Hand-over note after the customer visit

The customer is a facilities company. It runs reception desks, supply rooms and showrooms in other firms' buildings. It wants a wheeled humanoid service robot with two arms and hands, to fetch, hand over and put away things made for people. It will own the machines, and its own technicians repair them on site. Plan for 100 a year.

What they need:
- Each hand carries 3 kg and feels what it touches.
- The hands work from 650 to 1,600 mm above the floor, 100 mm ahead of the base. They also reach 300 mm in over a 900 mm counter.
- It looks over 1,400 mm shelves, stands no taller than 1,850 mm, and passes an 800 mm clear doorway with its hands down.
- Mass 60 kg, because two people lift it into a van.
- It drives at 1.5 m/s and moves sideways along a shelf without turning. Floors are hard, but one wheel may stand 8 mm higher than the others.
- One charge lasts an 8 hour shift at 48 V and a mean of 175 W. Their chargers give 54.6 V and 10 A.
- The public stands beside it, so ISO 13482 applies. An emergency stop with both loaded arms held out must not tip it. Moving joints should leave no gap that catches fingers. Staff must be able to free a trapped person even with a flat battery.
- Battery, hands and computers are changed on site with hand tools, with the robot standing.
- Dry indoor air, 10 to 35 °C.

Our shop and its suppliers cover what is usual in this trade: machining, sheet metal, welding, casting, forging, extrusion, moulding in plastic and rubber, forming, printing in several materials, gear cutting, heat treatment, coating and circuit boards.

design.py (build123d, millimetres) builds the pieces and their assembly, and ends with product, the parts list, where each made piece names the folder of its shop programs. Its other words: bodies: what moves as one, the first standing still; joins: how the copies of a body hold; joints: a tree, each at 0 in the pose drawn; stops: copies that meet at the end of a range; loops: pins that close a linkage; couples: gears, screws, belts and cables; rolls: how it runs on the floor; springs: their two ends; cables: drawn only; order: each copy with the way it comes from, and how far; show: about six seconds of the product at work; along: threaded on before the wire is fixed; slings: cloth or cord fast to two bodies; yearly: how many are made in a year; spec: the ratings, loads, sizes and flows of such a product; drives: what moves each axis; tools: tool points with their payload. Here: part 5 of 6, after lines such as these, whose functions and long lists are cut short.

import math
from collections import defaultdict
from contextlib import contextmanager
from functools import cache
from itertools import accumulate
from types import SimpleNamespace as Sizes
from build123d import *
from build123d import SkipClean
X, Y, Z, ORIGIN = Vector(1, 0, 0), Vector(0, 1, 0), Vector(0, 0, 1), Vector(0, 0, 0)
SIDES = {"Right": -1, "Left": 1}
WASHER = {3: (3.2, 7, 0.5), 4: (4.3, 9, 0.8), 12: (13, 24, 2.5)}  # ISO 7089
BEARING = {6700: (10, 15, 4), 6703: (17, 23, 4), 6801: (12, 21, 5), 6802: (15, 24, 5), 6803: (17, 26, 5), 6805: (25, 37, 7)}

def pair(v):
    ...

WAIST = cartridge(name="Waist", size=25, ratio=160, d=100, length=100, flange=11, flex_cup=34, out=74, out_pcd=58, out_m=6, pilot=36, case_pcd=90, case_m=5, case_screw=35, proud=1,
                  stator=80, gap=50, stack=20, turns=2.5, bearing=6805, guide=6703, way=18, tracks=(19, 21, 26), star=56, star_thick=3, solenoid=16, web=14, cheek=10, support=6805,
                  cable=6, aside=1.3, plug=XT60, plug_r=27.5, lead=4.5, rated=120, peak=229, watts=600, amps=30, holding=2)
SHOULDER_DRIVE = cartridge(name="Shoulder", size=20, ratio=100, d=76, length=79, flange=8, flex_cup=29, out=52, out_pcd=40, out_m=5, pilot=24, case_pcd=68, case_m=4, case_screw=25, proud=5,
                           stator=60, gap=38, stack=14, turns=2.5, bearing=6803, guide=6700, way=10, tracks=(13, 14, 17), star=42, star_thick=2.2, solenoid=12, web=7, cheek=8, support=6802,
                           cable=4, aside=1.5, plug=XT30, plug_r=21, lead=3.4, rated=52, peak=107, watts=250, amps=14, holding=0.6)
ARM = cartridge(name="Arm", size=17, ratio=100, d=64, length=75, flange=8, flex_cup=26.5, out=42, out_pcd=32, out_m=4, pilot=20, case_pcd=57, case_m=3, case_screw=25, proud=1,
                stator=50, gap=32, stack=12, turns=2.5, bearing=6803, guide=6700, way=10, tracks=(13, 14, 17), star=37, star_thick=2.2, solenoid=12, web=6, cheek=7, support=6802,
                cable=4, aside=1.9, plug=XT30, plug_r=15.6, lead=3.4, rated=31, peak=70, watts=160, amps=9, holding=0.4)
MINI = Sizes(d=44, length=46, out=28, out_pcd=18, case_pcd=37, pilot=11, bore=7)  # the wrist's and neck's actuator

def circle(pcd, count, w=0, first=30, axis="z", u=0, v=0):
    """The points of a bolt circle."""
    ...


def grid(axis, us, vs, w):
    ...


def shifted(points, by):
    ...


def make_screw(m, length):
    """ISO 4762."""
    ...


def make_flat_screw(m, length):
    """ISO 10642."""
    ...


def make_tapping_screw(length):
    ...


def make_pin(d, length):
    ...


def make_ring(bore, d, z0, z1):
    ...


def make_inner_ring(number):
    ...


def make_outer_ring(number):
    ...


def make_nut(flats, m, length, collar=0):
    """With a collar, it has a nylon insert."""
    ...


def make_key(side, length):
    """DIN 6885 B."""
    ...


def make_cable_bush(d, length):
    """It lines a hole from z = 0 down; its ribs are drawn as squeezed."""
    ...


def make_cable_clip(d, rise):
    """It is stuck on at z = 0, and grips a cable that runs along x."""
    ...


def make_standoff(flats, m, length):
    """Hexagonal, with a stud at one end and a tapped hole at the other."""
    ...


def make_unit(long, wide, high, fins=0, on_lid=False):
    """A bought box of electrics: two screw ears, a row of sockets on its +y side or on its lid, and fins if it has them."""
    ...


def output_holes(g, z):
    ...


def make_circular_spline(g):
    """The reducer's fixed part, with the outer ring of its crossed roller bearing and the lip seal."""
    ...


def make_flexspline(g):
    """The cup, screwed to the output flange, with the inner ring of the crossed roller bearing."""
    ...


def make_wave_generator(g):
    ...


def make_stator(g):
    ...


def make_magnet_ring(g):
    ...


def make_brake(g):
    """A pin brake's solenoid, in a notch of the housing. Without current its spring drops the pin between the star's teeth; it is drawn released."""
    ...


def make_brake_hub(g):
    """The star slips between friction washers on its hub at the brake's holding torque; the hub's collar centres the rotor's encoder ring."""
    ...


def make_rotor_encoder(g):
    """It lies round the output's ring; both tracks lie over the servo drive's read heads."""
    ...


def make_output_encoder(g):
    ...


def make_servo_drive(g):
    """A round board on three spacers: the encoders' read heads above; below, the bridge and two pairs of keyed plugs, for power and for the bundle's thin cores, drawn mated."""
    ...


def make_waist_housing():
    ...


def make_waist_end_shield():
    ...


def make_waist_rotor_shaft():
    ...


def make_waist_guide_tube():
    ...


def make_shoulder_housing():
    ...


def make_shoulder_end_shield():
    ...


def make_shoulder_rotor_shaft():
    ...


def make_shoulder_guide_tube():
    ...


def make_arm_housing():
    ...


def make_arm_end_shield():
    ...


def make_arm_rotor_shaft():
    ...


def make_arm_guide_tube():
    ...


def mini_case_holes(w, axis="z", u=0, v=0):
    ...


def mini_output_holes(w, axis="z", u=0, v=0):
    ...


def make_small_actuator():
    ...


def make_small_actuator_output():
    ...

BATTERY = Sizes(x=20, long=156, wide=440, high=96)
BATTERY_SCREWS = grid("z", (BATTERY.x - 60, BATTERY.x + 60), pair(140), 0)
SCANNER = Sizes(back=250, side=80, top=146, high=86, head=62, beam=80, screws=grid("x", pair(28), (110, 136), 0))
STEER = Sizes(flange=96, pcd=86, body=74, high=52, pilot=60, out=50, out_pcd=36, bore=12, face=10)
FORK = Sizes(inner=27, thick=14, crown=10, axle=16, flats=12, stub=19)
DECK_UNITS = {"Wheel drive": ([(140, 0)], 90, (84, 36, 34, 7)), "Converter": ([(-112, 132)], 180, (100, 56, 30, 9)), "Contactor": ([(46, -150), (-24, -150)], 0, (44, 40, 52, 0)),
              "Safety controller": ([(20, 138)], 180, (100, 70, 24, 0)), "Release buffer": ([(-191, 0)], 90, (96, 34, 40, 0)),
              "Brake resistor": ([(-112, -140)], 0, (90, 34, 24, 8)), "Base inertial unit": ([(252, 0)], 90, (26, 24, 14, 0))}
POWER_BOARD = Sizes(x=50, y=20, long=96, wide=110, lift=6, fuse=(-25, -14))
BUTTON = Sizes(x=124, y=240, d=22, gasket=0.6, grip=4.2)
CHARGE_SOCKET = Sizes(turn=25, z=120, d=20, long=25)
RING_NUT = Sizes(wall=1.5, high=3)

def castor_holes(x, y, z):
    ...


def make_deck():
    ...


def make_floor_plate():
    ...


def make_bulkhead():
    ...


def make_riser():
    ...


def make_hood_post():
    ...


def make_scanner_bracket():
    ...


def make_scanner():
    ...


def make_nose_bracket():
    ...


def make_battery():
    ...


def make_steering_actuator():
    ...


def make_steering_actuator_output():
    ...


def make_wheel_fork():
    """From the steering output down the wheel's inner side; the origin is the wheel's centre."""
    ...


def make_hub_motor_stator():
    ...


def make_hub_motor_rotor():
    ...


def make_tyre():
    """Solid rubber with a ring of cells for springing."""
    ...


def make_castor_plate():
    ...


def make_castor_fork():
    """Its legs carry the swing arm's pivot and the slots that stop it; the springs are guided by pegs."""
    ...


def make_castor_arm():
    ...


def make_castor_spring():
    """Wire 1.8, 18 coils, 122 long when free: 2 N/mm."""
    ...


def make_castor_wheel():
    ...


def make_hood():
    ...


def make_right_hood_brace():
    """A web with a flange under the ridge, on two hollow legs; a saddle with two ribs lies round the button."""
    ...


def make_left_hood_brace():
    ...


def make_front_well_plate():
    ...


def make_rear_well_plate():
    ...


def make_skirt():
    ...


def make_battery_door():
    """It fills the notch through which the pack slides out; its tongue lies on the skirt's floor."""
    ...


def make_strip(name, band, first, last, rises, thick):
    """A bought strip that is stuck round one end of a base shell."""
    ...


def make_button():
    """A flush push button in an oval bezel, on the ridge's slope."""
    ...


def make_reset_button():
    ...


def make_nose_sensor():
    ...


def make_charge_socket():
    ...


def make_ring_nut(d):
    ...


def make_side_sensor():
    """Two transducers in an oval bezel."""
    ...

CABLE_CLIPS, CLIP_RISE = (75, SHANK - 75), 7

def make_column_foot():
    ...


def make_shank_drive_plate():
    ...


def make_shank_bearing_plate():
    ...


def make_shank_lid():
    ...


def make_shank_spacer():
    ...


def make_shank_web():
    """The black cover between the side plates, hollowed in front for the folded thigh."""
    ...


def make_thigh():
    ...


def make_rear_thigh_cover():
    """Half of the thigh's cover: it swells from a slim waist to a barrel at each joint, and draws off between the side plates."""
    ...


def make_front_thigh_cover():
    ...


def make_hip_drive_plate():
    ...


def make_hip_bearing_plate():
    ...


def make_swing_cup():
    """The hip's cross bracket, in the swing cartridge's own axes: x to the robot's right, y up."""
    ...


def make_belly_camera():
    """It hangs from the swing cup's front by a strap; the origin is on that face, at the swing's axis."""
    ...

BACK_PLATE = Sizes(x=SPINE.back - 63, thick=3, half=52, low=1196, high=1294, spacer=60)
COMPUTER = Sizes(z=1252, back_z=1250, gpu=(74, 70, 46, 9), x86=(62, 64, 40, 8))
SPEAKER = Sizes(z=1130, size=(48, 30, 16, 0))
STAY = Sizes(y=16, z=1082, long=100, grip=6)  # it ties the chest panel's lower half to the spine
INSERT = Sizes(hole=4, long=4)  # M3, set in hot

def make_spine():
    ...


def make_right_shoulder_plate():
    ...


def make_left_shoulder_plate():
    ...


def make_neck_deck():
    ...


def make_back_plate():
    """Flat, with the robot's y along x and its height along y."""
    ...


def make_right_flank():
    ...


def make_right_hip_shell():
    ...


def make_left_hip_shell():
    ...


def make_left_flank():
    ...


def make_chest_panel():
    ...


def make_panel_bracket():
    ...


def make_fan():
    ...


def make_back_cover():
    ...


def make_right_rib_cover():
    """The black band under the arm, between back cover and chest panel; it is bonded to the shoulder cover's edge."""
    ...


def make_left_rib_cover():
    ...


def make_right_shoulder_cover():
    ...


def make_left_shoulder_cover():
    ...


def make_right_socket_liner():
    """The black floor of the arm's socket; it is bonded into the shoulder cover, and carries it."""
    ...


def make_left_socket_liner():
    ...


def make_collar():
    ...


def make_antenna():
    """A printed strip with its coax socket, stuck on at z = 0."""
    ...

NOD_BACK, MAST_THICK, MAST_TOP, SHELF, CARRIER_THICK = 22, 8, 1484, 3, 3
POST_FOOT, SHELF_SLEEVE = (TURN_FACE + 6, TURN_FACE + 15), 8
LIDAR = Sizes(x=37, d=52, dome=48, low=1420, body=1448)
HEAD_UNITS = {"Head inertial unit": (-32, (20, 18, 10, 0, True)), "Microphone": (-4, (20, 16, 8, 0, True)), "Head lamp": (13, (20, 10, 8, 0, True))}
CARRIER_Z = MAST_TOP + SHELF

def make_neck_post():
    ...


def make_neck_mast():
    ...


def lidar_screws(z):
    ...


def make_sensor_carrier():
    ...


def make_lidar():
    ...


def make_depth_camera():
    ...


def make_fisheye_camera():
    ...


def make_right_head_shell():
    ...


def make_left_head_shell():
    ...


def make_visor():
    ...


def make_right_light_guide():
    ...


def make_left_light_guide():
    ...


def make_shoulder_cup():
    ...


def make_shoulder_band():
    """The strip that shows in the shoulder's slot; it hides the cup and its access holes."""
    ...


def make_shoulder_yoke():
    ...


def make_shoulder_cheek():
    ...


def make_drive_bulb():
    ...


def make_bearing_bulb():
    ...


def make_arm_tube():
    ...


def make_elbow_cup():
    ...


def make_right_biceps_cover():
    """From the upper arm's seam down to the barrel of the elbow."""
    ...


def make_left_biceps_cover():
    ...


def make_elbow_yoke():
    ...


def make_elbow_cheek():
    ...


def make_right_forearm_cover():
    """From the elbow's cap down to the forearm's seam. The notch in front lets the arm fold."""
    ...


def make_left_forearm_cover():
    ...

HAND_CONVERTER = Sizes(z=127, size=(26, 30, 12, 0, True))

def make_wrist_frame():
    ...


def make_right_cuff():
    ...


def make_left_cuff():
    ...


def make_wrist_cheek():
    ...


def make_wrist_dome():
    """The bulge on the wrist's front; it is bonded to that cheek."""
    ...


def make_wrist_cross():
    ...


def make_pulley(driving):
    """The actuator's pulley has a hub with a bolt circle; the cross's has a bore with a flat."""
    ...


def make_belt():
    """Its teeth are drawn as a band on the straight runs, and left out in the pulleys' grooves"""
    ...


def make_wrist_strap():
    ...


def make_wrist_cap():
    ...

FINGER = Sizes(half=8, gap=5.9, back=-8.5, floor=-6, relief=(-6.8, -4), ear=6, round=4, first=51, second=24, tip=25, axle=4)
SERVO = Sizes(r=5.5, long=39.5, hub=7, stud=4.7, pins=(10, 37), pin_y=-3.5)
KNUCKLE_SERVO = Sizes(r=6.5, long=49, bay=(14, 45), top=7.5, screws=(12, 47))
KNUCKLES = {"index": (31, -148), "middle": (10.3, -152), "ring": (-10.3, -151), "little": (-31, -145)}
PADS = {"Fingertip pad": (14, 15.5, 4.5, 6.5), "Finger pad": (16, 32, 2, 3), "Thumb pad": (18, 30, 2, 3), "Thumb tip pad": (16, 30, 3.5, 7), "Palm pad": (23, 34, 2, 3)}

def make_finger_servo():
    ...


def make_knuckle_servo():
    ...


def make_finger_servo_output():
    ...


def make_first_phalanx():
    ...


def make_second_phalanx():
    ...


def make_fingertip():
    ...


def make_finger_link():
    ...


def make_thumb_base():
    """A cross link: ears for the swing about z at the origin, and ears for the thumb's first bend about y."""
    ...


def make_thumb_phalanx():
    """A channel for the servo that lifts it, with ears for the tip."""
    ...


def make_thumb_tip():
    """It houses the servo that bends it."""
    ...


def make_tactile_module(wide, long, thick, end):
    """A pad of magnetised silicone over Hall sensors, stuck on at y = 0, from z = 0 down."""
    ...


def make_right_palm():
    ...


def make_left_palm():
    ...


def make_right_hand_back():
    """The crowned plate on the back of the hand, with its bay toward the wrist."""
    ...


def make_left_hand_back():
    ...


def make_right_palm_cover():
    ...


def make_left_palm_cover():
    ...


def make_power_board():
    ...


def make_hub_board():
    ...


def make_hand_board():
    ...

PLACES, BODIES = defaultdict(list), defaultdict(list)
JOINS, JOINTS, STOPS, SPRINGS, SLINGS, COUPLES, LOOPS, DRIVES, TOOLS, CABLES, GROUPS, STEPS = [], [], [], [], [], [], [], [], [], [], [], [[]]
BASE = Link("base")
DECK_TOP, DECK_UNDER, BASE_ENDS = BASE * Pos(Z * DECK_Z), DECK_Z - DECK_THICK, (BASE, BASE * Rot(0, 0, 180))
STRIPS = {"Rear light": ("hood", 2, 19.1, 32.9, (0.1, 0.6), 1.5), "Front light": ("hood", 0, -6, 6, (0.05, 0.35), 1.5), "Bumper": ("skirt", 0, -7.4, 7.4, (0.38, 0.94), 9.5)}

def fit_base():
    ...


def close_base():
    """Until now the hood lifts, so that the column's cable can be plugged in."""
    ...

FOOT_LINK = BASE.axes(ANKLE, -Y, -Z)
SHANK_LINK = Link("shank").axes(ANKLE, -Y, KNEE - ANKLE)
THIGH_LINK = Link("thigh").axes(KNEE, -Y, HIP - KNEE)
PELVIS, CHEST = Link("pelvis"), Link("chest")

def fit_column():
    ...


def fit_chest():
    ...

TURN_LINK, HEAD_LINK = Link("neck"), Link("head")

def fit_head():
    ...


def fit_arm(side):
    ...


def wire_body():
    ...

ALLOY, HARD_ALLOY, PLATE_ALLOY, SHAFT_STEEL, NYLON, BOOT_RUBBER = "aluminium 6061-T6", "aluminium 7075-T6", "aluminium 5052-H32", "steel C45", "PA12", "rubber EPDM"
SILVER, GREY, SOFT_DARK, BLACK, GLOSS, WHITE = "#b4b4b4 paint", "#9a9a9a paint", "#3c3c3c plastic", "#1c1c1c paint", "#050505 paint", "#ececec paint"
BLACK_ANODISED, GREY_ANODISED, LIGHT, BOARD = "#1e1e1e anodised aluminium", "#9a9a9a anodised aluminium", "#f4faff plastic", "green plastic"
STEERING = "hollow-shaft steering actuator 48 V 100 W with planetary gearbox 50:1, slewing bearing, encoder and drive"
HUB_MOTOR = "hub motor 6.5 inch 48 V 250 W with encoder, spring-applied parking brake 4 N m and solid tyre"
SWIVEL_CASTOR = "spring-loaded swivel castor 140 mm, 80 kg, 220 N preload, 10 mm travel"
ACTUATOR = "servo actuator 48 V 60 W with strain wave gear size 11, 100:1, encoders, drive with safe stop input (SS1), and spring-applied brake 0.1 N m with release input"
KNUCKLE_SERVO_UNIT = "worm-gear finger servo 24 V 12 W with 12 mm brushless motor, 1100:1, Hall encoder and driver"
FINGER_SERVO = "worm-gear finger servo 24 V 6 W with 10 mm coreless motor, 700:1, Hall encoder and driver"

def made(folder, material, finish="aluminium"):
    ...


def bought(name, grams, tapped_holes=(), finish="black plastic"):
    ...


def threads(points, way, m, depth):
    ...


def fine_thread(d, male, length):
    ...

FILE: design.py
def thin_bearing(number):
    return "shielded ball bearing {}, {} x {} x {}".format(number, *BEARING[number])


def reducer(g):
    return f"strain wave reducer size {g.size}, {g.ratio}:1, high-torque cup set in a slim case with crossed roller bearing and lip seal"


def motor(g):
    return f"frameless torque motor {g.stator} x {g.stack}, 48 V {g.watts} W"


def brake(g):
    return f"spring-applied pin brake 48 V 2 W with slipping star {g.holding} N m, bore {g.shaft}"


def servo_drive(g):
    return f"round servo drive {g.stator - 2} mm, 48 V {g.amps} A peak, with two-channel safe stop input (SS1), brake output, brake release input, encoder read heads and CAN"


def tactile(name):
    wide, long, thick, _ = PADS[name]
    return bought(f"tactile sensor module {wide} x {long} x {thick}, 3.3 V, self-adhesive", round(wide * long * thick / 600, 1), finish="#303030 plastic")


def both(**moves):
    """The same move in both arms."""
    return {f"{side.lower()} {joint.replace('_', ' ')}": angle for side in SIDES for joint, angle in moves.items()}


def grasp(first, second, thumb):
    return both(**{f"{finger}_{joint}": angle for finger in KNUCKLES for joint, angle in (("first", first), ("second", second))}, thumb_base=thumb, thumb_tip=thumb / 2)


def routine(*steps):
    """Steps of (seconds, moves). The drives hold each axis where it was last sent."""
    rest = {one["joint"]: 0 for one in DRIVES if not one["joint"].endswith("wheel")}
    poses = list(accumulate((moves for _, moves in steps), dict.__or__, initial=rest))[1:]
    return [{"move": pose, "seconds": seconds} for (seconds, _), pose in zip(steps, poses)]


def copies(name, piece):
    return [piece.moved(place) for place in PLACES[name]]


if __name__ == "__main__":
    fit_base()
    fit_column()
    close_base()
    fit_chest()
    for arm_side in SIDES:
        fit_arm(arm_side)
    fit_head()
    wire_body()
    assembly = Compound(children=[
        PLACES["Floor plate"][0] * make_floor_plate(),  # Floor plate-1
        PLACES["Deck"][0] * make_deck(),  # Deck-1
        *copies("Bulkhead", make_bulkhead()),  # Bulkhead
        *copies("Riser", make_riser()),  # Riser
        *copies("Hood post", make_hood_post()),  # Hood post
        *copies("Scanner bracket", make_scanner_bracket()),  # Scanner bracket
        PLACES["Nose bracket"][0] * make_nose_bracket(),  # Nose bracket-1
        *copies("Wheel fork", make_wheel_fork()),  # Wheel fork
        PLACES["Hood"][0] * make_hood(),  # Hood-1
        PLACES["Right hood brace"][0] * make_right_hood_brace(),  # Right hood brace-1
        PLACES["Left hood brace"][0] * make_left_hood_brace(),  # Left hood brace-1
        PLACES["Front well plate"][0] * make_front_well_plate(),  # Front well plate-1
        PLACES["Rear well plate"][0] * make_rear_well_plate(),  # Rear well plate-1
        PLACES["Skirt"][0] * make_skirt(),  # Skirt-1
        PLACES["Battery door"][0] * make_battery_door(),  # Battery door-1
        PLACES["Power board"][0] * make_power_board(),  # Power board-1
        PLACES["Battery"][0] * make_battery(),  # Battery-1
        *copies("Steering actuator", make_steering_actuator()),  # Steering actuator
        *copies("Steering actuator output", make_steering_actuator_output()),  # Steering actuator output
        *copies("Hub motor stator", make_hub_motor_stator()),  # Hub motor stator
        *copies("Hub motor rotor", make_hub_motor_rotor()),  # Hub motor rotor
        *copies("Tyre", make_tyre()),  # Tyre
        *copies("Castor plate", make_castor_plate()),  # Castor plate
        *copies("Castor fork", make_castor_fork()),  # Castor fork
        *copies("Castor arm", make_castor_arm()),  # Castor arm
        *copies("Castor spring", make_castor_spring()),  # Castor spring
        *copies("Castor wheel", make_castor_wheel()),  # Castor wheel
        PLACES["Wheel drive"][0] * make_unit(*DECK_UNITS["Wheel drive"][2]),  # Wheel drive-1
        PLACES["Converter"][0] * make_unit(*DECK_UNITS["Converter"][2]),  # Converter-1
        *copies("Contactor", make_unit(*DECK_UNITS["Contactor"][2])),  # Contactor
        PLACES["Safety controller"][0] * make_unit(*DECK_UNITS["Safety controller"][2]),  # Safety controller-1
        *copies("Safety scanner", make_scanner()),  # Safety scanner
        PLACES["Release buffer"][0] * make_unit(*DECK_UNITS["Release buffer"][2]),  # Release buffer-1
        PLACES["Brake resistor"][0] * make_unit(*DECK_UNITS["Brake resistor"][2]),  # Brake resistor-1
        PLACES["Base inertial unit"][0] * make_unit(*DECK_UNITS["Base inertial unit"][2]),  # Base inertial unit-1
        PLACES["Front light"][0] * make_strip(*STRIPS["Front light"]),  # Front light-1
        PLACES["Rear light"][0] * make_strip(*STRIPS["Rear light"]),  # Rear light-1
        PLACES["Bumper"][0] * make_strip(*STRIPS["Bumper"]),  # Bumper-1
        PLACES["Stop button"][0] * make_button(),  # Stop button-1
        PLACES["Power button"][0] * make_button(),  # Power button-1
        PLACES["Reset button"][0] * make_reset_button(),  # Reset button-1
        PLACES["Release button"][0] * make_reset_button(),  # Release button-1
        *copies("Nose sensor", make_nose_sensor()),  # Nose sensor
        *copies("Side sensor", make_side_sensor()),  # Side sensor
        PLACES["Charge socket"][0] * make_charge_socket(),  # Charge socket-1
        PLACES["Socket nut"][0] * make_ring_nut(CHARGE_SOCKET.d),  # Socket nut-1
        *copies("Button nut", make_ring_nut(BUTTON.d)),  # Button nut
        *copies("Waist housing", make_waist_housing()),  # Waist housing
        *copies("Waist end shield", make_waist_end_shield()),  # Waist end shield
        *copies("Waist rotor shaft", make_waist_rotor_shaft()),  # Waist rotor shaft
        *copies("Waist guide tube", make_waist_guide_tube()),  # Waist guide tube
        *copies("Waist circular spline", make_circular_spline(WAIST)),  # Waist circular spline
        *copies("Waist flexspline", make_flexspline(WAIST)),  # Waist flexspline
        *copies("Waist wave generator", make_wave_generator(WAIST)),  # Waist wave generator
        *copies("Waist stator", make_stator(WAIST)),  # Waist stator
        *copies("Waist magnet ring", make_magnet_ring(WAIST)),  # Waist magnet ring
        *copies("Waist brake", make_brake(WAIST)),  # Waist brake
        *copies("Waist brake hub", make_brake_hub(WAIST)),  # Waist brake hub
        *copies("Waist rotor encoder", make_rotor_encoder(WAIST)),  # Waist rotor encoder
        *copies("Waist output encoder", make_output_encoder(WAIST)),  # Waist output encoder
        *copies("Waist servo drive", make_servo_drive(WAIST)),  # Waist servo drive
        *copies("Shoulder housing", make_shoulder_housing()),  # Shoulder housing
        *copies("Shoulder end shield", make_shoulder_end_shield()),  # Shoulder end shield
        *copies("Shoulder rotor shaft", make_shoulder_rotor_shaft()),  # Shoulder rotor shaft
        *copies("Shoulder guide tube", make_shoulder_guide_tube()),  # Shoulder guide tube
        *copies("Shoulder circular spline", make_circular_spline(SHOULDER_DRIVE)),  # Shoulder circular spline
        *copies("Shoulder flexspline", make_flexspline(SHOULDER_DRIVE)),  # Shoulder flexspline
        *copies("Shoulder wave generator", make_wave_generator(SHOULDER_DRIVE)),  # Shoulder wave generator
        *copies("Shoulder stator", make_stator(SHOULDER_DRIVE)),  # Shoulder stator
        *copies("Shoulder magnet ring", make_magnet_ring(SHOULDER_DRIVE)),  # Shoulder magnet ring
        *copies("Shoulder brake", make_brake(SHOULDER_DRIVE)),  # Shoulder brake
        *copies("Shoulder brake hub", make_brake_hub(SHOULDER_DRIVE)),  # Shoulder brake hub
        *copies("Shoulder rotor encoder", make_rotor_encoder(SHOULDER_DRIVE)),  # Shoulder rotor encoder
        *copies("Shoulder output encoder", make_output_encoder(SHOULDER_DRIVE)),  # Shoulder output encoder
        *copies("Shoulder servo drive", make_servo_drive(SHOULDER_DRIVE)),  # Shoulder servo drive
        *copies("Arm housing", make_arm_housing()),  # Arm housing
        *copies("Arm end shield", make_arm_end_shield()),  # Arm end shield
        *copies("Arm rotor shaft", make_arm_rotor_shaft()),  # Arm rotor shaft
        *copies("Arm guide tube", make_arm_guide_tube()),  # Arm guide tube
        *copies("Arm circular spline", make_circular_spline(ARM)),  # Arm circular spline
        *copies("Arm flexspline", make_flexspline(ARM)),  # Arm flexspline
        *copies("Arm wave generator", make_wave_generator(ARM)),  # Arm wave generator
        *copies("Arm stator", make_stator(ARM)),  # Arm stator
        *copies("Arm magnet ring", make_magnet_ring(ARM)),  # Arm magnet ring
        *copies("Arm brake", make_brake(ARM)),  # Arm brake
        *copies("Arm brake hub", make_brake_hub(ARM)),  # Arm brake hub
        *copies("Arm rotor encoder", make_rotor_encoder(ARM)),  # Arm rotor encoder
        *copies("Arm output encoder", make_output_encoder(ARM)),  # Arm output encoder
        *copies("Arm servo drive", make_servo_drive(ARM)),  # Arm servo drive
        *copies("Small actuator", make_small_actuator()),  # Small actuator
        *copies("Small actuator output", make_small_actuator_output()),  # Small actuator output
        PLACES["Column foot"][0] * make_column_foot(),  # Column foot-1
        PLACES["Shank drive plate"][0] * make_shank_drive_plate(),  # Shank drive plate-1
        PLACES["Shank bearing plate"][0] * make_shank_bearing_plate(),  # Shank bearing plate-1
        PLACES["Shank spacer"][0] * make_shank_spacer(),  # Shank spacer-1
        *copies("Shank lid", make_shank_lid()),  # Shank lid
        PLACES["Shank web"][0] * make_shank_web(),  # Shank web-1
        PLACES["Thigh"][0] * make_thigh(),  # Thigh-1
        PLACES["Front thigh cover"][0] * make_front_thigh_cover(),  # Front thigh cover-1
        PLACES["Rear thigh cover"][0] * make_rear_thigh_cover(),  # Rear thigh cover-1
        PLACES["Hip drive plate"][0] * make_hip_drive_plate(),  # Hip drive plate-1
        PLACES["Hip bearing plate"][0] * make_hip_bearing_plate(),  # Hip bearing plate-1
        PLACES["Swing cup"][0] * make_swing_cup(),  # Swing cup-1
        PLACES["Belly camera"][0] * make_belly_camera(),  # Belly camera-1
        PLACES["Spine"][0] * make_spine(),  # Spine-1
        PLACES["Right shoulder plate"][0] * make_right_shoulder_plate(),  # Right shoulder plate-1
        PLACES["Left shoulder plate"][0] * make_left_shoulder_plate(),  # Left shoulder plate-1
        PLACES["Neck deck"][0] * make_neck_deck(),  # Neck deck-1
        PLACES["Back plate"][0] * make_back_plate(),  # Back plate-1
        PLACES["Hub board"][0] * make_hub_board(),  # Hub board-1
        PLACES["Right flank"][0] * make_right_flank(),  # Right flank-1
        PLACES["Left flank"][0] * make_left_flank(),  # Left flank-1
        PLACES["Right hip shell"][0] * make_right_hip_shell(),  # Right hip shell-1
        PLACES["Left hip shell"][0] * make_left_hip_shell(),  # Left hip shell-1
        PLACES["Chest panel"][0] * make_chest_panel(),  # Chest panel-1
        PLACES["Panel bracket"][0] * make_panel_bracket(),  # Panel bracket-1
        PLACES["Back cover"][0] * make_back_cover(),  # Back cover-1
        PLACES["Right rib cover"][0] * make_right_rib_cover(),  # Right rib cover-1
        PLACES["Left rib cover"][0] * make_left_rib_cover(),  # Left rib cover-1
        PLACES["Right shoulder cover"][0] * make_right_shoulder_cover(),  # Right shoulder cover-1
        PLACES["Left shoulder cover"][0] * make_left_shoulder_cover(),  # Left shoulder cover-1
        PLACES["Right socket liner"][0] * make_right_socket_liner(),  # Right socket liner-1
        PLACES["Left socket liner"][0] * make_left_socket_liner(),  # Left socket liner-1
        PLACES["Collar"][0] * make_collar(),  # Collar-1
        PLACES["Antenna"][0] * make_antenna(),  # Antenna-1
        PLACES["Graphics computer"][0] * make_unit(*COMPUTER.gpu),  # Graphics computer-1
        PLACES["Motion computer"][0] * make_unit(*COMPUTER.x86),  # Motion computer-1
        PLACES["Speaker"][0] * make_unit(*SPEAKER.size),  # Speaker-1
        PLACES["Fan"][0] * make_fan(),  # Fan-1
        PLACES["Neck post"][0] * make_neck_post(),  # Neck post-1
        PLACES["Neck mast"][0] * make_neck_mast(),  # Neck mast-1
        PLACES["Sensor carrier"][0] * make_sensor_carrier(),  # Sensor carrier-1
        PLACES["Right head shell"][0] * make_right_head_shell(),  # Right head shell-1
        PLACES["Left head shell"][0] * make_left_head_shell(),  # Left head shell-1
        PLACES["Visor"][0] * make_visor(),  # Visor-1
        PLACES["Right light guide"][0] * make_right_light_guide(),  # Right light guide-1
        PLACES["Left light guide"][0] * make_left_light_guide(),  # Left light guide-1
        PLACES["Lidar"][0] * make_lidar(),  # Lidar-1
        PLACES["Depth camera"][0] * make_depth_camera(),  # Depth camera-1
        PLACES["Fisheye camera"][0] * make_fisheye_camera(),  # Fisheye camera-1
        PLACES["Head inertial unit"][0] * make_unit(*HEAD_UNITS["Head inertial unit"][1]),  # Head inertial unit-1
        PLACES["Head lamp"][0] * make_unit(*HEAD_UNITS["Head lamp"][1]),  # Head lamp-1
        PLACES["Microphone"][0] * make_unit(*HEAD_UNITS["Microphone"][1]),  # Microphone-1
        *copies("Shoulder cup", make_shoulder_cup()),  # Shoulder cup
        *copies("Shoulder band", make_shoulder_band()),  # Shoulder band
        *copies("Shoulder yoke", make_shoulder_yoke()),  # Shoulder yoke
        *copies("Shoulder cheek", make_shoulder_cheek()),  # Shoulder cheek
        *copies("Drive bulb", make_drive_bulb()),  # Drive bulb
        *copies("Bearing bulb", make_bearing_bulb()),  # Bearing bulb
        *copies("Arm tube", make_arm_tube()),  # Arm tube
        *copies("Elbow cup", make_elbow_cup()),  # Elbow cup
        *copies("Right biceps cover", make_right_biceps_cover()),  # Right biceps cover
        *copies("Left biceps cover", make_left_biceps_cover()),  # Left biceps cover
        *copies("Elbow yoke", make_elbow_yoke()),  # Elbow yoke
        *copies("Elbow cheek", make_elbow_cheek()),  # Elbow cheek
        *copies("Right forearm cover", make_right_forearm_cover()),  # Right forearm cover
        *copies("Left forearm cover", make_left_forearm_cover()),  # Left forearm cover
        *copies("Right cuff", make_right_cuff()),  # Right cuff
        *copies("Left cuff", make_left_cuff()),  # Left cuff
        *copies("Wrist frame", make_wrist_frame()),  # Wrist frame
        *copies("Wrist cheek", make_wrist_cheek()),  # Wrist cheek

        *copies("Wrist cross", make_wrist_cross()),  # Wrist cross
        *copies("Wrist strap", make_wrist_strap()),  # Wrist strap
        *copies("Wrist cap", make_wrist_cap()),  # Wrist cap
        *copies("Wrist dome", make_wrist_dome()),  # Wrist dome
        *copies("Hand converter", make_unit(*HAND_CONVERTER.size)),  # Hand converter
        *copies("Driving pulley", make_pulley(True)),  # Driving pulley
        *copies("Driven pulley", make_pulley(False)),  # Driven pulley
        *copies("Belt", make_belt()),  # Belt
        PLACES["Right palm"][0] * make_right_palm(),  # Right palm-1
        PLACES["Left palm"][0] * make_left_palm(),  # Left palm-1
        PLACES["Right hand back"][0] * make_right_hand_back(),  # Right hand back-1
        PLACES["Left hand back"][0] * make_left_hand_back(),  # Left hand back-1
        PLACES["Right palm cover"][0] * make_right_palm_cover(),  # Right palm cover-1
        PLACES["Left palm cover"][0] * make_left_palm_cover(),  # Left palm cover-1
        *copies("First phalanx", make_first_phalanx()),  # First phalanx
        *copies("Second phalanx", make_second_phalanx()),  # Second phalanx
        *copies("Fingertip", make_fingertip()),  # Fingertip
        *copies("Thumb phalanx", make_thumb_phalanx()),  # Thumb phalanx
        *copies("Thumb base", make_thumb_base()),  # Thumb base
        *copies("Thumb tip", make_thumb_tip()),  # Thumb tip
        *copies("Finger link", make_finger_link()),  # Finger link
        *copies("Hand board", make_hand_board()),  # Hand board
        *copies("Finger servo", make_finger_servo()),  # Finger servo
        *copies("Finger servo output", make_finger_servo_output()),  # Finger servo output
        *copies("Knuckle servo", make_knuckle_servo()),  # Knuckle servo
        *copies("Knuckle servo output", make_finger_servo_output()),  # Knuckle servo output
        *copies("Fingertip pad", make_tactile_module(*PADS["Fingertip pad"])),  # Fingertip pad
        *copies("Finger pad", make_tactile_module(*PADS["Finger pad"])),  # Finger pad
        *copies("Thumb pad", make_tactile_module(*PADS["Thumb pad"])),  # Thumb pad
        *copies("Thumb tip pad", make_tactile_module(*PADS["Thumb tip pad"])),  # Thumb tip pad
        *copies("Palm pad", make_tactile_module(*PADS["Palm pad"])),  # Palm pad
        *copies("Standoff", make_standoff(7, 4, BACK_PLATE.spacer)),  # Standoff
        PLACES["Panel stay"][0] * make_standoff(5.5, 3, STAY.long),  # Panel stay-1
        PLACES["Insert M3"][0] * make_ring(3, INSERT.hole, -INSERT.long, 0),  # Insert M3-1
        *copies("Board spacer", make_ring(3.2, 6, 0, POWER_BOARD.lift)),  # Board spacer
        *copies("Axle nut", make_nut(18, 12, 10.8, 3.6)),  # Axle nut
        *copies("Washer M3", make_ring(*WASHER[3][:2], 0, WASHER[3][2])),  # Washer M3
        *copies("Washer M4", make_ring(*WASHER[4][:2], 0, WASHER[4][2])),  # Washer M4
        *copies("Washer M12", make_ring(*WASHER[12][:2], 0, WASHER[12][2])),  # Washer M12
        *copies("Finger axle", make_key(FINGER.axle, 2 * FINGER.half)),  # Finger axle
        *copies("Shelf sleeve", make_ring(4.3, SHELF_SLEEVE, 0, SHELF)),  # Shelf sleeve
        *copies("Cable clip", make_cable_clip(WAIST.cable, CLIP_RISE)),  # Cable clip
        *copies("Cable bush 7x14", make_cable_bush(7, 14)),  # Cable bush 7x14
        PLACES["Cable bush 7x16"][0] * make_cable_bush(7, 16),  # Cable bush 7x16-1
        PLACES["Cable bush 9x3"][0] * make_cable_bush(9, 3),  # Cable bush 9x3-1
        *copies("Cable bush 10x8", make_cable_bush(10, 8)),  # Cable bush 10x8
        *copies("Cable bush 12x6", make_cable_bush(12, 6)),  # Cable bush 12x6
        PLACES["Cable bush 14x12"][0] * make_cable_bush(14, 12),  # Cable bush 14x12-1
        PLACES["Cable bush 24x8"][0] * make_cable_bush(24, 8),  # Cable bush 24x8-1
        *copies("Dowel 3x8", make_pin(3, 8)),  # Dowel 3x8
        *copies("Dowel 4x10", make_pin(4, 10)),  # Dowel 4x10
        *copies("Dowel 4x12", make_pin(4, 12)),  # Dowel 4x12
        *copies("Dowel 4x20", make_pin(4, 20)),  # Dowel 4x20
        *copies("Dowel 5x12", make_pin(5, 12)),  # Dowel 5x12
        *copies("Dowel 5x14", make_pin(5, 14)),  # Dowel 5x14
        *copies("Dowel 6x16", make_pin(6, 16)),  # Dowel 6x16
        *copies("Dowel 8x20", make_pin(8, 20)),  # Dowel 8x20
        *copies("Flat screw M4x10, thread lock", make_flat_screw(4, 10)),  # Flat screw M4x10, thread lock
        *copies("Inner ring 6700", make_inner_ring(6700)),  # Inner ring 6700
        *copies("Inner ring 6703", make_inner_ring(6703)),  # Inner ring 6703
        *copies("Inner ring 6801", make_inner_ring(6801)),  # Inner ring 6801
        *copies("Inner ring 6802", make_inner_ring(6802)),  # Inner ring 6802
        *copies("Inner ring 6803", make_inner_ring(6803)),  # Inner ring 6803
        *copies("Inner ring 6805", make_inner_ring(6805)),  # Inner ring 6805
        *copies("Knurled pin 2x16", make_pin(2, 16)),  # Knurled pin 2x16
        *copies("Knurled pin 2x8", make_pin(2, 8)),  # Knurled pin 2x8
        *copies("Knurled pin 8x20", make_pin(8, 20)),  # Knurled pin 8x20
        *copies("Outer ring 6700", make_outer_ring(6700)),  # Outer ring 6700
        *copies("Outer ring 6703", make_outer_ring(6703)),  # Outer ring 6703
        *copies("Outer ring 6801", make_outer_ring(6801)),  # Outer ring 6801
        *copies("Outer ring 6802", make_outer_ring(6802)),  # Outer ring 6802
        *copies("Outer ring 6803", make_outer_ring(6803)),  # Outer ring 6803
        *copies("Outer ring 6805", make_outer_ring(6805)),  # Outer ring 6805
        *copies("Screw M2x6, thread lock", make_screw(2, 6)),  # Screw M2x6, thread lock
        *copies("Screw M2x4, thread lock", make_screw(2, 4)),  # Screw M2x4, thread lock
        *copies("Screw M2.5x12, thread lock", make_screw(2.5, 12)),  # Screw M2.5x12, thread lock
        *copies("Screw M3x6, thread lock", make_screw(3, 6)),  # Screw M3x6, thread lock
        *copies("Screw M3x6, nylon patch lock", make_screw(3, 6)),  # Screw M3x6, nylon patch lock
        *copies("Screw M3x8, thread lock", make_screw(3, 8)),  # Screw M3x8, thread lock
        *copies("Screw M3x10, thread lock", make_screw(3, 10)),  # Screw M3x10, thread lock
        *copies("Screw M3x12, thread lock", make_screw(3, 12)),  # Screw M3x12, thread lock
        *copies("Screw M3x16, thread lock", make_screw(3, 16)),  # Screw M3x16, thread lock
        *copies("Screw M3x25, thread lock", make_screw(3, 25)),  # Screw M3x25, thread lock
        *copies("Screw M4x8, nylon patch lock", make_screw(4, 8)),  # Screw M4x8, nylon patch lock
        *copies("Screw M4x8, thread lock", make_screw(4, 8)),  # Screw M4x8, thread lock
        *copies("Screw M4x10, thread lock", make_screw(4, 10)),  # Screw M4x10, thread lock
        *copies("Screw M4x12, nylon patch lock", make_screw(4, 12)),  # Screw M4x12, nylon patch lock
        *copies("Screw M4x12, thread lock", make_screw(4, 12)),  # Screw M4x12, thread lock
        *copies("Screw M4x25, thread lock", make_screw(4, 25)),  # Screw M4x25, thread lock
        *copies("Screw M5x10, thread lock", make_screw(5, 10)),  # Screw M5x10, thread lock
        *copies("Screw M5x12, thread lock", make_screw(5, 12)),  # Screw M5x12, thread lock
        *copies("Screw M5x14, thread lock", make_screw(5, 14)),  # Screw M5x14, thread lock
        *copies("Screw M5x16, thread lock", make_screw(5, 16)),  # Screw M5x16, thread lock
        *copies("Screw M5x20, thread lock", make_screw(5, 20)),  # Screw M5x20, thread lock
        *copies("Screw M5x25, thread lock", make_screw(5, 25)),  # Screw M5x25, thread lock
        *copies("Screw M5x35, thread lock", make_screw(5, 35)),  # Screw M5x35, thread lock
        *copies("Screw M6x10, thread lock", make_screw(6, 10)),  # Screw M6x10, thread lock
        *copies("Screw M6x12, thread lock", make_screw(6, 12)),  # Screw M6x12, thread lock
        *copies("Screw M6x14, thread lock", make_screw(6, 14)),  # Screw M6x14, thread lock
        *copies("Screw M6x16, thread lock", make_screw(6, 16)),  # Screw M6x16, thread lock
        *copies("Screw M6x20, thread lock", make_screw(6, 20)),  # Screw M6x20, thread lock
        *copies("Screw M8x25, thread lock", make_screw(8, 25)),  # Screw M8x25, thread lock
        *copies("Tapping screw 9.5", make_tapping_screw(9.5)),  # Tapping screw 9.5
        *copies("Tapping screw 13", make_tapping_screw(13)),  # Tapping screw 13
        *copies("Tapping screw 16", make_tapping_screw(16)),  # Tapping screw 16
        *copies("Tapping screw 19", make_tapping_screw(19)),  # Tapping screw 19
    ])

product = {
    "name": "Wheeled humanoid service robot",
    "yearly": 100,
    "pieces": {
        # base
        "Floor plate": made("floor_plate", PLATE_ALLOY),
        "Deck": made("deck", ALLOY),
        "Bulkhead": made("bulkhead", ALLOY),
        "Riser": made("riser", ALLOY),
        "Hood post": made("hood_post", ALLOY),
        "Scanner bracket": made("scanner_bracket", PLATE_ALLOY),
        "Nose bracket": made("nose_bracket", PLATE_ALLOY),
        "Wheel fork": made("wheel_fork", ALLOY, BLACK_ANODISED),
        "Hood": made("hood", "ABS", SILVER),
        "Right hood brace": made("right_hood_brace", NYLON, "white plastic"),
        "Left hood brace": made("left_hood_brace", NYLON, "white plastic"),
        "Front well plate": made("front_well_plate", PLATE_ALLOY, SILVER),
        "Rear well plate": made("rear_well_plate", PLATE_ALLOY, SILVER),
        "Skirt": made("skirt", "ABS", BLACK),
        "Battery door": made("battery_door", NYLON, BLACK),
        "Power board": made("power_board", "FR4", BOARD),
        "Battery": bought("lithium-ion battery pack 48 V 40 Ah 60 A with protection board, fuse and thermistor", 8700, threads(shifted(BATTERY_SCREWS, -X * BATTERY.x), Z, 6, 14)),
        "Steering actuator": bought(STEERING, 520),
        "Steering actuator output": bought(STEERING, 180, threads(circle(STEER.out_pcd, 4, -STEER.face, 45), Z, 5, 12), "steel"),
        "Hub motor stator": bought(HUB_MOTOR, 1150, [{"male": True, "d": 12, "pitch": 1.75, "from": [0, FORK.inner + FORK.thick - 1, 0], "to": [0, FORK.inner + FORK.thick + FORK.stub, 0]}]),
        "Hub motor rotor": bought(HUB_MOTOR, 800),
        "Tyre": bought(HUB_MOTOR, 450, finish="black rubber") | {"material": "rubber"},
        "Castor plate": bought(SWIVEL_CASTOR, 180, threads(castor_holes(0, 0, 0), -Z, 6, 8)),
        "Castor fork": bought(SWIVEL_CASTOR, 300),
        "Castor arm": bought(SWIVEL_CASTOR, 140),
        "Castor spring": bought(SWIVEL_CASTOR, 18, finish="zinc steel"),
        "Castor wheel": bought(SWIVEL_CASTOR, 380),
        "Wheel drive": bought("two-axis servo drive 48 V 2 x 15 A with CAN, brake outputs, a safe stop input (SS1) and safe encoder outputs", 160),
        "Converter": bought("DC/DC converter 48 V to 24 V 150 W", 260),
        "Contactor": bought("DC contactor 80 A with precharge circuit and mirror contact, 24 V 2 W coil", 190),
        "Safety controller": bought("two-channel safety controller 24 V 3 W with OSSD and 8k2 edge inputs, safe speed monitor for two encoders, monitored reset, instant and delayed outputs and CAN", 150),
        "Safety scanner": bought("safety laser scanner 24 V 4 W, type 3, PL d, 3 m protective field, switched field sets, two OSSD outputs", 600, threads(shifted(SCANNER.screws, X * SCANNER.back), X, 5, 8)),
        "Release buffer": bought("lithium buffer module 48 V 10 Wh 1.5 A with charger, protection board, thermistor, fuse and switch input", 150),
        "Brake resistor": bought("shunt regulator with brake resistor 48 V 100 W, 300 W for 5 s", 130),
        "Base inertial unit": bought("inertial sensor module 5 V", 20),
        "Front light": bought("LED light strip 48 V 2 W in silicone, self-adhesive", 24, finish=LIGHT),
        "Rear light": bought("LED light strip 48 V 4 W in silicone, self-adhesive", 50, finish=LIGHT),
        "Bumper": bought("contact strip (safety edge) with 8k2 end resistor, self-adhesive", 125, finish="black rubber"),
        "Stop button": bought("stop push button 22 mm, latching, two positive-opening break contacts 24 V 2 A", 35, fine_thread(BUTTON.d, True, -12), GREY),
        "Power button": bought("power push button 22 mm, latching, 48 V 6 A", 35, fine_thread(BUTTON.d, True, -12), GREY),
        "Reset button": bought("reset push button 22 mm, one make contact 24 V 1 A", 30, fine_thread(BUTTON.d, True, -12), GREY),
        "Release button": bought("guarded hold-to-run push button 22 mm, two make contacts 48 V 2 A", 30, fine_thread(BUTTON.d, True, -12), GREY),
        "Nose sensor": bought("ultrasonic range sensor 5 V", 18),
        "Side sensor": bought("twin ultrasonic range sensor 5 V", 15),
        "Charge socket": bought("charging socket M20 x 1, 54.6 V 10 A, with two pilot contacts", 25, fine_thread(CHARGE_SOCKET.d, True, -12)),
        "Socket nut": bought("panel nut M20 x 1", 3, fine_thread(CHARGE_SOCKET.d, False, RING_NUT.high), "brass"),
        "Button nut": bought("panel nut M22 x 1", 3, fine_thread(BUTTON.d, False, RING_NUT.high), "brass"),
        # joint cartridges
        "Waist housing": made("waist_housing", ALLOY),
        "Waist end shield": made("waist_end_shield", ALLOY),
        "Waist rotor shaft": made("waist_rotor_shaft", SHAFT_STEEL, "steel"),
        "Waist guide tube": made("waist_guide_tube", ALLOY),
        "Waist circular spline": bought(reducer(WAIST), 550, finish="steel"),
        "Waist flexspline": bought(reducer(WAIST), 380, threads(output_holes(WAIST, 0), -Z, WAIST.out_m, WAIST.flange), "steel"),
        "Waist wave generator": bought(reducer(WAIST), 120, finish="steel"),
        "Waist stator": bought(motor(WAIST), 340, finish="copper"),
        "Waist magnet ring": bought(motor(WAIST), 120, finish="steel"),
        "Waist brake": bought(brake(WAIST), 32, finish="zinc steel"),
        "Waist brake hub": bought(brake(WAIST), 45, finish="steel"),
        "Waist rotor encoder": bought(f"magnetic encoder ring, 17 bit, bore {2 * WAIST.tracks[1]}", 8),
        "Waist output encoder": bought(f"magnetic encoder ring, 19 bit, bore {WAIST.tube}", 7),
        "Waist servo drive": bought(servo_drive(WAIST), 75, finish=BOARD),
        "Shoulder housing": made("shoulder_housing", ALLOY),
        "Shoulder end shield": made("shoulder_end_shield", ALLOY),
        "Shoulder rotor shaft": made("shoulder_rotor_shaft", SHAFT_STEEL, "steel"),
        "Shoulder guide tube": made("shoulder_guide_tube", ALLOY),
        "Shoulder circular spline": bought(reducer(SHOULDER_DRIVE), 310, finish="steel"),
        "Shoulder flexspline": bought(reducer(SHOULDER_DRIVE), 165, threads(output_holes(SHOULDER_DRIVE, 0), -Z, SHOULDER_DRIVE.out_m, SHOULDER_DRIVE.flange), "steel"),
        "Shoulder wave generator": bought(reducer(SHOULDER_DRIVE), 75, finish="steel"),
        "Shoulder stator": bought(motor(SHOULDER_DRIVE), 150, finish="copper"),
        "Shoulder magnet ring": bought(motor(SHOULDER_DRIVE), 55, finish="steel"),
        "Shoulder brake": bought(brake(SHOULDER_DRIVE), 16, finish="zinc steel"),
        "Shoulder brake hub": bought(brake(SHOULDER_DRIVE), 18, finish="steel"),
        "Shoulder rotor encoder": bought(f"magnetic encoder ring, 17 bit, bore {2 * SHOULDER_DRIVE.tracks[1]}", 4),
        "Shoulder output encoder": bought(f"magnetic encoder ring, 19 bit, bore {SHOULDER_DRIVE.tube}", 4),
        "Shoulder servo drive": bought(servo_drive(SHOULDER_DRIVE), 32, finish=BOARD),
        "Arm housing": made("arm_housing", ALLOY),
        "Arm end shield": made("arm_end_shield", ALLOY),
        "Arm rotor shaft": made("arm_rotor_shaft", SHAFT_STEEL, "steel"),
        "Arm guide tube": made("arm_guide_tube", ALLOY),
        "Arm circular spline": bought(reducer(ARM), 205, finish="steel"),
        "Arm flexspline": bought(reducer(ARM), 110, threads(output_holes(ARM, 0), -Z, ARM.out_m, ARM.flange), "steel"),
        "Arm wave generator": bought(reducer(ARM), 45, finish="steel"),
        "Arm stator": bought(motor(ARM), 90, finish="copper"),
        "Arm magnet ring": bought(motor(ARM), 35, finish="steel"),
        "Arm brake": bought(brake(ARM), 13, finish="zinc steel"),
        "Arm brake hub": bought(brake(ARM), 14, finish="steel"),
        "Arm rotor encoder": bought(f"magnetic encoder ring, 17 bit, bore {2 * ARM.tracks[1]}", 4),
        "Arm output encoder": bought(f"magnetic encoder ring, 19 bit, bore {ARM.tube}", 4),
        "Arm servo drive": bought(servo_drive(ARM), 24, finish=BOARD),
        "Small actuator": bought(ACTUATOR, 235, threads(mini_case_holes(-1), -Z, 3, 8) + threads(mini_case_holes(-MINI.length), Z, 3, 8)),
        "Small actuator output": bought(ACTUATOR, 45, threads(mini_output_holes(0), -Z, 3, 8), "steel"),
        # column
        "Column foot": made("column_foot", ALLOY, BLACK_ANODISED),
        "Shank drive plate": made("shank_drive_plate", ALLOY, BLACK_ANODISED),
        "Shank bearing plate": made("shank_bearing_plate", ALLOY, BLACK_ANODISED),
        "Shank spacer": made("shank_spacer", ALLOY),
        "Shank lid": made("shank_lid", "ABS", GREY),
        "Shank web": made("shank_web", NYLON, BLACK),
        "Thigh": made("thigh", ALLOY),
        "Front thigh cover": made("front_thigh_cover", NYLON, BLACK),
        "Rear thigh cover": made("rear_thigh_cover", NYLON, BLACK),
        "Hip drive plate": made("hip_drive_plate", ALLOY, BLACK_ANODISED),
        "Hip bearing plate": made("hip_bearing_plate", ALLOY, BLACK_ANODISED),
        "Swing cup": made("swing_cup", ALLOY, BLACK_ANODISED),
        "Belly camera": bought("GMSL2 depth camera 12 V 2 W, powered over its coax, with bracket", 75),
        # chest
        "Spine": made("spine", ALLOY),
        "Right shoulder plate": made("right_shoulder_plate", ALLOY),
        "Left shoulder plate": made("left_shoulder_plate", ALLOY),
        "Neck deck": made("neck_deck", ALLOY),
        "Back plate": made("back_plate", PLATE_ALLOY),
        "Hub board": made("hub_board", "FR4", BOARD),
        "Right flank": made("right_flank", BOOT_RUBBER, SOFT_DARK),
        "Left flank": made("left_flank", BOOT_RUBBER, SOFT_DARK),
        "Right hip shell": made("right_hip_shell", NYLON, "black plastic"),
        "Left hip shell": made("left_hip_shell", NYLON, "black plastic"),
        "Chest panel": made("chest_panel", "ABS", WHITE),
        "Panel bracket": made("panel_bracket", PLATE_ALLOY),
        "Back cover": made("back_cover", "ABS", BLACK),
        "Right rib cover": made("right_rib_cover", NYLON, BLACK),
        "Left rib cover": made("left_rib_cover", NYLON, BLACK),
        "Right shoulder cover": made("right_shoulder_cover", NYLON, GREY),
        "Left shoulder cover": made("left_shoulder_cover", NYLON, GREY),
        "Right socket liner": made("right_socket_liner", NYLON, BLACK),
        "Left socket liner": made("left_socket_liner", NYLON, BLACK),
        "Collar": made("collar", NYLON, BLACK),
        "Graphics computer": bought("GPU computer module 24 V 40 W with heat sink and fan, three GMSL2 camera ports, Ethernet, powered 100BASE-T1, USB and a Wi-Fi card", 320),
        "Antenna": bought("Wi-Fi antenna 2.4 and 5 GHz, 40 x 10, with U.FL coax socket, self-adhesive", 1),
        "Motion computer": bought("x86 computer module 24 V 20 W with heat sink and fan, Ethernet and eight CAN FD channels", 230),
        "Speaker": bought("USB speaker module 5 V 3 W", 40),
        "Fan": bought("axial fan 60 x 60 x 10, 24 V 2 W, 30 m3/h", 26),
        # head
        "Neck post": made("neck_post", ALLOY),
        "Neck mast": made("neck_mast", ALLOY),
        "Sensor carrier": made("sensor_carrier", PLATE_ALLOY),
        "Right head shell": made("right_head_shell", NYLON, BLACK),
        "Left head shell": made("left_head_shell", NYLON, BLACK),
        "Visor": made("visor", NYLON, GLOSS),
        "Right light guide": made("right_light_guide", "resin", LIGHT),
        "Left light guide": made("left_light_guide", "resin", LIGHT),
        "Lidar": bought("dome lidar 24 V 6 W with 100BASE-T1, powered over its pair", 190, threads(shifted(lidar_screws(CARRIER_Z - LIDAR.low), -X * LIDAR.x), -Z, 3, 8)),
        "Depth camera": bought("GMSL2 stereo depth camera 12 V 2 W, powered over its coax", 70, threads(grid("x", pair(14), [0], 0), X, 3, 8)),
        "Fisheye camera": bought("GMSL2 fisheye camera 140 degrees 12 V 1 W, powered over its coax", 28, threads(grid("x", pair(8), [0], 0), X, 3, 8)),
        "Head inertial unit": bought("small USB inertial sensor module 5 V", 8),
        "Head lamp": bought("USB LED lamp module 5 V 1 W", 5),
        "Microphone": bought("USB microphone module 5 V with a two-port hub", 6),
        # arms
        "Shoulder cup": made("shoulder_cup", ALLOY),
        "Shoulder band": made("shoulder_band", NYLON, GREY),
        "Shoulder yoke": made("shoulder_yoke", HARD_ALLOY),
        "Shoulder cheek": made("shoulder_cheek", ALLOY),
        "Drive bulb": made("drive_bulb", NYLON, GREY),
        "Bearing bulb": made("bearing_bulb", NYLON, GREY),
        "Arm tube": made("arm_tube", ALLOY),
        "Elbow cup": made("elbow_cup", ALLOY),
        "Right biceps cover": made("right_biceps_cover", NYLON, GREY),
        "Left biceps cover": made("left_biceps_cover", NYLON, GREY),
        "Elbow yoke": made("elbow_yoke", HARD_ALLOY),
        "Elbow cheek": made("elbow_cheek", ALLOY),
        "Right forearm cover": made("right_forearm_cover", NYLON, GREY),
        "Left forearm cover": made("left_forearm_cover", NYLON, GREY),
        "Right cuff": made("right_cuff", NYLON, GREY),
        "Left cuff": made("left_cuff", NYLON, GREY),
        "Wrist frame": made("wrist_frame", ALLOY, BLACK_ANODISED),
        "Wrist cheek": made("wrist_cheek", ALLOY, BLACK_ANODISED),
        "Wrist cross": made("wrist_cross", ALLOY, BLACK_ANODISED),
        "Wrist strap": made("wrist_strap", ALLOY, BLACK_ANODISED),
        "Wrist cap": made("wrist_cap", NYLON, BLACK),
        "Wrist dome": made("wrist_dome", NYLON, BLACK),
        "Hand converter": bought("potted step-down DC/DC converter 48 V to 24 V 200 W with 10 A current limit, enable input, diode-coupled release supply input and 5 A fused loop-through socket", 30),
        "Driving pulley": bought("timing pulley 5MGT, 20 teeth, one flange, with bolt circle", 24, finish="aluminium"),
        "Driven pulley": bought("timing pulley 5MGT, 30 teeth, one flange, bore 14 with flat", 38, finish="aluminium"),
        "Belt": bought("timing belt 5MGT-300-9, polyurethane with carbon cords, 5 mm pitch", 9, finish="black rubber") | {"material": "rubber"},
        # hands
        "Right palm": made("right_palm", ALLOY, BLACK_ANODISED),
        "Left palm": made("left_palm", ALLOY, BLACK_ANODISED),
        "Right hand back": made("right_hand_back", NYLON, GREY),
        "Left hand back": made("left_hand_back", NYLON, GREY),
        "Right palm cover": made("right_palm_cover", NYLON, BLACK),
        "Left palm cover": made("left_palm_cover", NYLON, BLACK),
        "First phalanx": made("first_phalanx", ALLOY, GREY_ANODISED),
        "Second phalanx": made("second_phalanx", ALLOY, GREY_ANODISED),
        "Fingertip": made("fingertip", ALLOY, GREY_ANODISED),
        "Thumb phalanx": made("thumb_phalanx", ALLOY, GREY_ANODISED),
        "Thumb base": made("thumb_base", ALLOY, BLACK_ANODISED),
        "Thumb tip": made("thumb_tip", ALLOY, BLACK_ANODISED),
        "Finger link": made("finger_link", "stainless steel 420", "steel"),
        "Hand board": made("hand_board", "FR4", BOARD),
        "Finger servo": bought(FINGER_SERVO, 18),
        "Finger servo output": bought(FINGER_SERVO, 1.3, finish="steel"),
        "Knuckle servo": bought(KNUCKLE_SERVO_UNIT, 29, threads(grid("y", [0], KNUCKLE_SERVO.screws, -SERVO.r), Y, 2, 4)),
        "Knuckle servo output": bought(KNUCKLE_SERVO_UNIT, 1.3, finish="steel"),
        "Fingertip pad": tactile("Fingertip pad"),
        "Finger pad": tactile("Finger pad"),
        "Thumb pad": tactile("Thumb pad"),
        "Thumb tip pad": tactile("Thumb tip pad"),
        "Palm pad": tactile("Palm pad"),
        # standard parts; the cap screws are of class 12.9, and those of the joints are tightened by torque wrench
        "Standoff": bought("hexagon standoff M4 x 60, male-female", 16, [{"male": True, "d": 4, "pitch": 0.7, "from": [0, 0, 0], "to": [0, 0, -8]}, *threads([Z * BACK_PLATE.spacer], -Z, 4, 12)], "zinc steel"),
        "Panel stay": bought("hexagon standoff M3 x 100, male-female", 19, [{"male": True, "d": 3, "pitch": 0.5, "from": [0, 0, 0], "to": [0, 0, -6]}, *threads([Z * STAY.long], -Z, 3, 9)], "zinc steel"),
        "Insert M3": {"bought": "INSERT M3x4"},
        "Board spacer": bought("nylon spacer 3.2 x 6 x 6", 0.2, finish="white plastic"),
        "Axle nut": {"bought": "ISO7040 M12"},
        "Washer M3": {"bought": "ISO7089 M3"},
        "Washer M4": {"bought": "ISO7089 M4"},
        "Washer M12": {"bought": "ISO7089 M12"},
        "Finger axle": bought("parallel key DIN 6885 B 4 x 4 x 16, steel C45", 2, finish="steel"),
        "Shelf sleeve": bought("aluminium spacer 4.3 x 8 x 3", 0.3, finish="aluminium"),
        "Cable clip": bought("nylon cable clip 6 mm, self-adhesive", 1),
        "Cable bush 7x14": bought("ribbed rubber grommet 7 x 14", 0.3, finish="black rubber") | {"material": "rubber"},
        "Cable bush 7x16": bought("ribbed rubber grommet 7 x 16", 0.4, finish="black rubber") | {"material": "rubber"},
        "Cable bush 9x3": bought("ribbed rubber grommet 9 x 3", 0.1, finish="black rubber") | {"material": "rubber"},
        "Cable bush 10x8": bought("ribbed rubber grommet 10 x 8", 0.3, finish="black rubber") | {"material": "rubber"},
        "Cable bush 12x6": bought("ribbed rubber grommet 12 x 6", 0.3, finish="black rubber") | {"material": "rubber"},
        "Cable bush 14x12": bought("ribbed rubber grommet 14 x 12", 0.6, finish="black rubber") | {"material": "rubber"},
        "Cable bush 24x8": bought("ribbed rubber grommet 24 x 8", 0.7, finish="black rubber") | {"material": "rubber"},
        "Dowel 3x8": {"bought": "ISO2338 3x8"},
        "Dowel 4x10": {"bought": "ISO2338 4x10"},
        "Dowel 4x12": {"bought": "ISO2338 4x12"},
        "Dowel 4x20": {"bought": "ISO2338 4x20"},
        "Dowel 5x12": {"bought": "ISO2338 5x12"},
        "Dowel 5x14": {"bought": "ISO2338 5x14"},
        "Dowel 6x16": {"bought": "ISO2338 6x16"},
        "Dowel 8x20": {"bought": "ISO2338 8x20"},
        "Flat screw M4x10, thread lock": {"bought": "ISO10642 M4x10"},
        "Inner ring 6700": bought(thin_bearing(6700), 0.6, finish="steel"),
        "Inner ring 6703": bought(thin_bearing(6703), 1.6, finish="steel"),
        "Inner ring 6801": {"bought": "BEARING 6801"},
        "Inner ring 6802": {"bought": "BEARING 6802"},
        "Inner ring 6803": {"bought": "BEARING 6803"},
        "Inner ring 6805": {"bought": "BEARING 6805"},
        "Knurled pin 2x16": bought("hardened pin 2 x 16, knurled at one end", 0.4, finish="steel"),
        "Knurled pin 2x8": bought("hardened pin 2 x 8, knurled at one end", 0.2, finish="steel"),
        "Knurled pin 8x20": bought("hardened pin 8 x 20, knurled at one end", 7.9, finish="steel"),
        "Outer ring 6700": bought(thin_bearing(6700), 0.9, finish="steel"),
        "Outer ring 6703": bought(thin_bearing(6703), 2.4, finish="steel"),
        "Outer ring 6801": {"bought": "BEARING 6801"},
        "Outer ring 6802": {"bought": "BEARING 6802"},
        "Outer ring 6803": {"bought": "BEARING 6803"},
        "Outer ring 6805": {"bought": "BEARING 6805"},
        "Screw M2x6, thread lock": {"bought": "ISO4762 M2x6", "finish": "blackened steel"},
        "Screw M2x4, thread lock": {"bought": "ISO4762 M2x4", "finish": "blackened steel"},
        "Screw M2.5x12, thread lock": {"bought": "ISO4762 M2.5x12", "finish": "blackened steel"},
        "Screw M3x6, thread lock": {"bought": "ISO4762 M3x6", "finish": "blackened steel"},
        "Screw M3x6, nylon patch lock": {"bought": "ISO4762 M3x6", "finish": "blackened steel"},
        "Screw M3x8, thread lock": {"bought": "ISO4762 M3x8", "finish": "blackened steel"},
        "Screw M3x10, thread lock": {"bought": "ISO4762 M3x10", "finish": "blackened steel"},
        "Screw M3x12, thread lock": {"bought": "ISO4762 M3x12", "finish": "blackened steel"},
        "Screw M3x16, thread lock": {"bought": "ISO4762 M3x16", "finish": "blackened steel"},
        "Screw M3x25, thread lock": {"bought": "ISO4762 M3x25", "finish": "blackened steel"},
        "Screw M4x8, nylon patch lock": {"bought": "ISO4762 M4x8", "finish": "blackened steel"},
        "Screw M4x8, thread lock": {"bought": "ISO4762 M4x8", "finish": "blackened steel"},
        "Screw M4x10, thread lock": {"bought": "ISO4762 M4x10", "finish": "blackened steel"},
        "Screw M4x12, nylon patch lock": {"bought": "ISO4762 M4x12", "finish": "blackened steel"},
        "Screw M4x12, thread lock": {"bought": "ISO4762 M4x12", "finish": "blackened steel"},
        "Screw M4x25, thread lock": {"bought": "ISO4762 M4x25", "finish": "blackened steel"},
        "Screw M5x10, thread lock": {"bought": "ISO4762 M5x10", "finish": "blackened steel"},
        "Screw M5x12, thread lock": {"bought": "ISO4762 M5x12", "finish": "blackened steel"},
        "Screw M5x14, thread lock": {"bought": "ISO4762 M5x14", "finish": "blackened steel"},
        "Screw M5x16, thread lock": {"bought": "ISO4762 M5x16", "finish": "blackened steel"},
        "Screw M5x20, thread lock": {"bought": "ISO4762 M5x20", "finish": "blackened steel"},
        "Screw M5x25, thread lock": {"bought": "ISO4762 M5x25", "finish": "blackened steel"},
        "Screw M5x35, thread lock": {"bought": "ISO4762 M5x35", "finish": "blackened steel"},
        "Screw M6x10, thread lock": {"bought": "ISO4762 M6x10", "finish": "blackened steel"},
        "Screw M6x12, thread lock": {"bought": "ISO4762 M6x12", "finish": "blackened steel"},
        "Screw M6x14, thread lock": {"bought": "ISO4762 M6x14", "finish": "blackened steel"},
        "Screw M6x16, thread lock": {"bought": "ISO4762 M6x16", "finish": "blackened steel"},
        "Screw M6x20, thread lock": {"bought": "ISO4762 M6x20", "finish": "blackened steel"},
        "Screw M8x25, thread lock": {"bought": "ISO4762 M8x25", "finish": "blackened steel"},
        "Tapping screw 9.5": {"bought": "TAPPING 2.9x9.5", "finish": "blackened steel"},
        "Tapping screw 13": {"bought": "TAPPING 2.9x13", "finish": "blackened steel"},
        "Tapping screw 16": {"bought": "TAPPING 2.9x16", "finish": "blackened steel"},
        "Tapping screw 19": {"bought": "TAPPING 2.9x19", "finish": "blackened steel"},
    },
    "bodies": dict(BODIES),
    "joins": JOINS,
    # The ranges are the controller's, with no hard stops. It also forbids the poses in which links meet or the robot tips, keeps the base's acceleration under 1.3 m/s2 any way,
    # times deep crouches with a load (the knee then works between its rated and its peak torque), and forbids a level torso with both arms stretched and loaded
    "joints": JOINTS,
    "stops": STOPS,
    "springs": SPRINGS,
    "slings": SLINGS,
    "couples": COUPLES,
    # A hand has eleven driven joints and four that follow by a link
    "loops": LOOPS,
    "drives": DRIVES,
    "tools": TOOLS,
    "rolls": {"along": [1, 0, 0], "wheels": [["right wheel", "Tyre-1"], ["left wheel", "Tyre-2"], ["right castor wheel", "Castor wheel-1"], ["left castor wheel", "Castor wheel-2"]]},
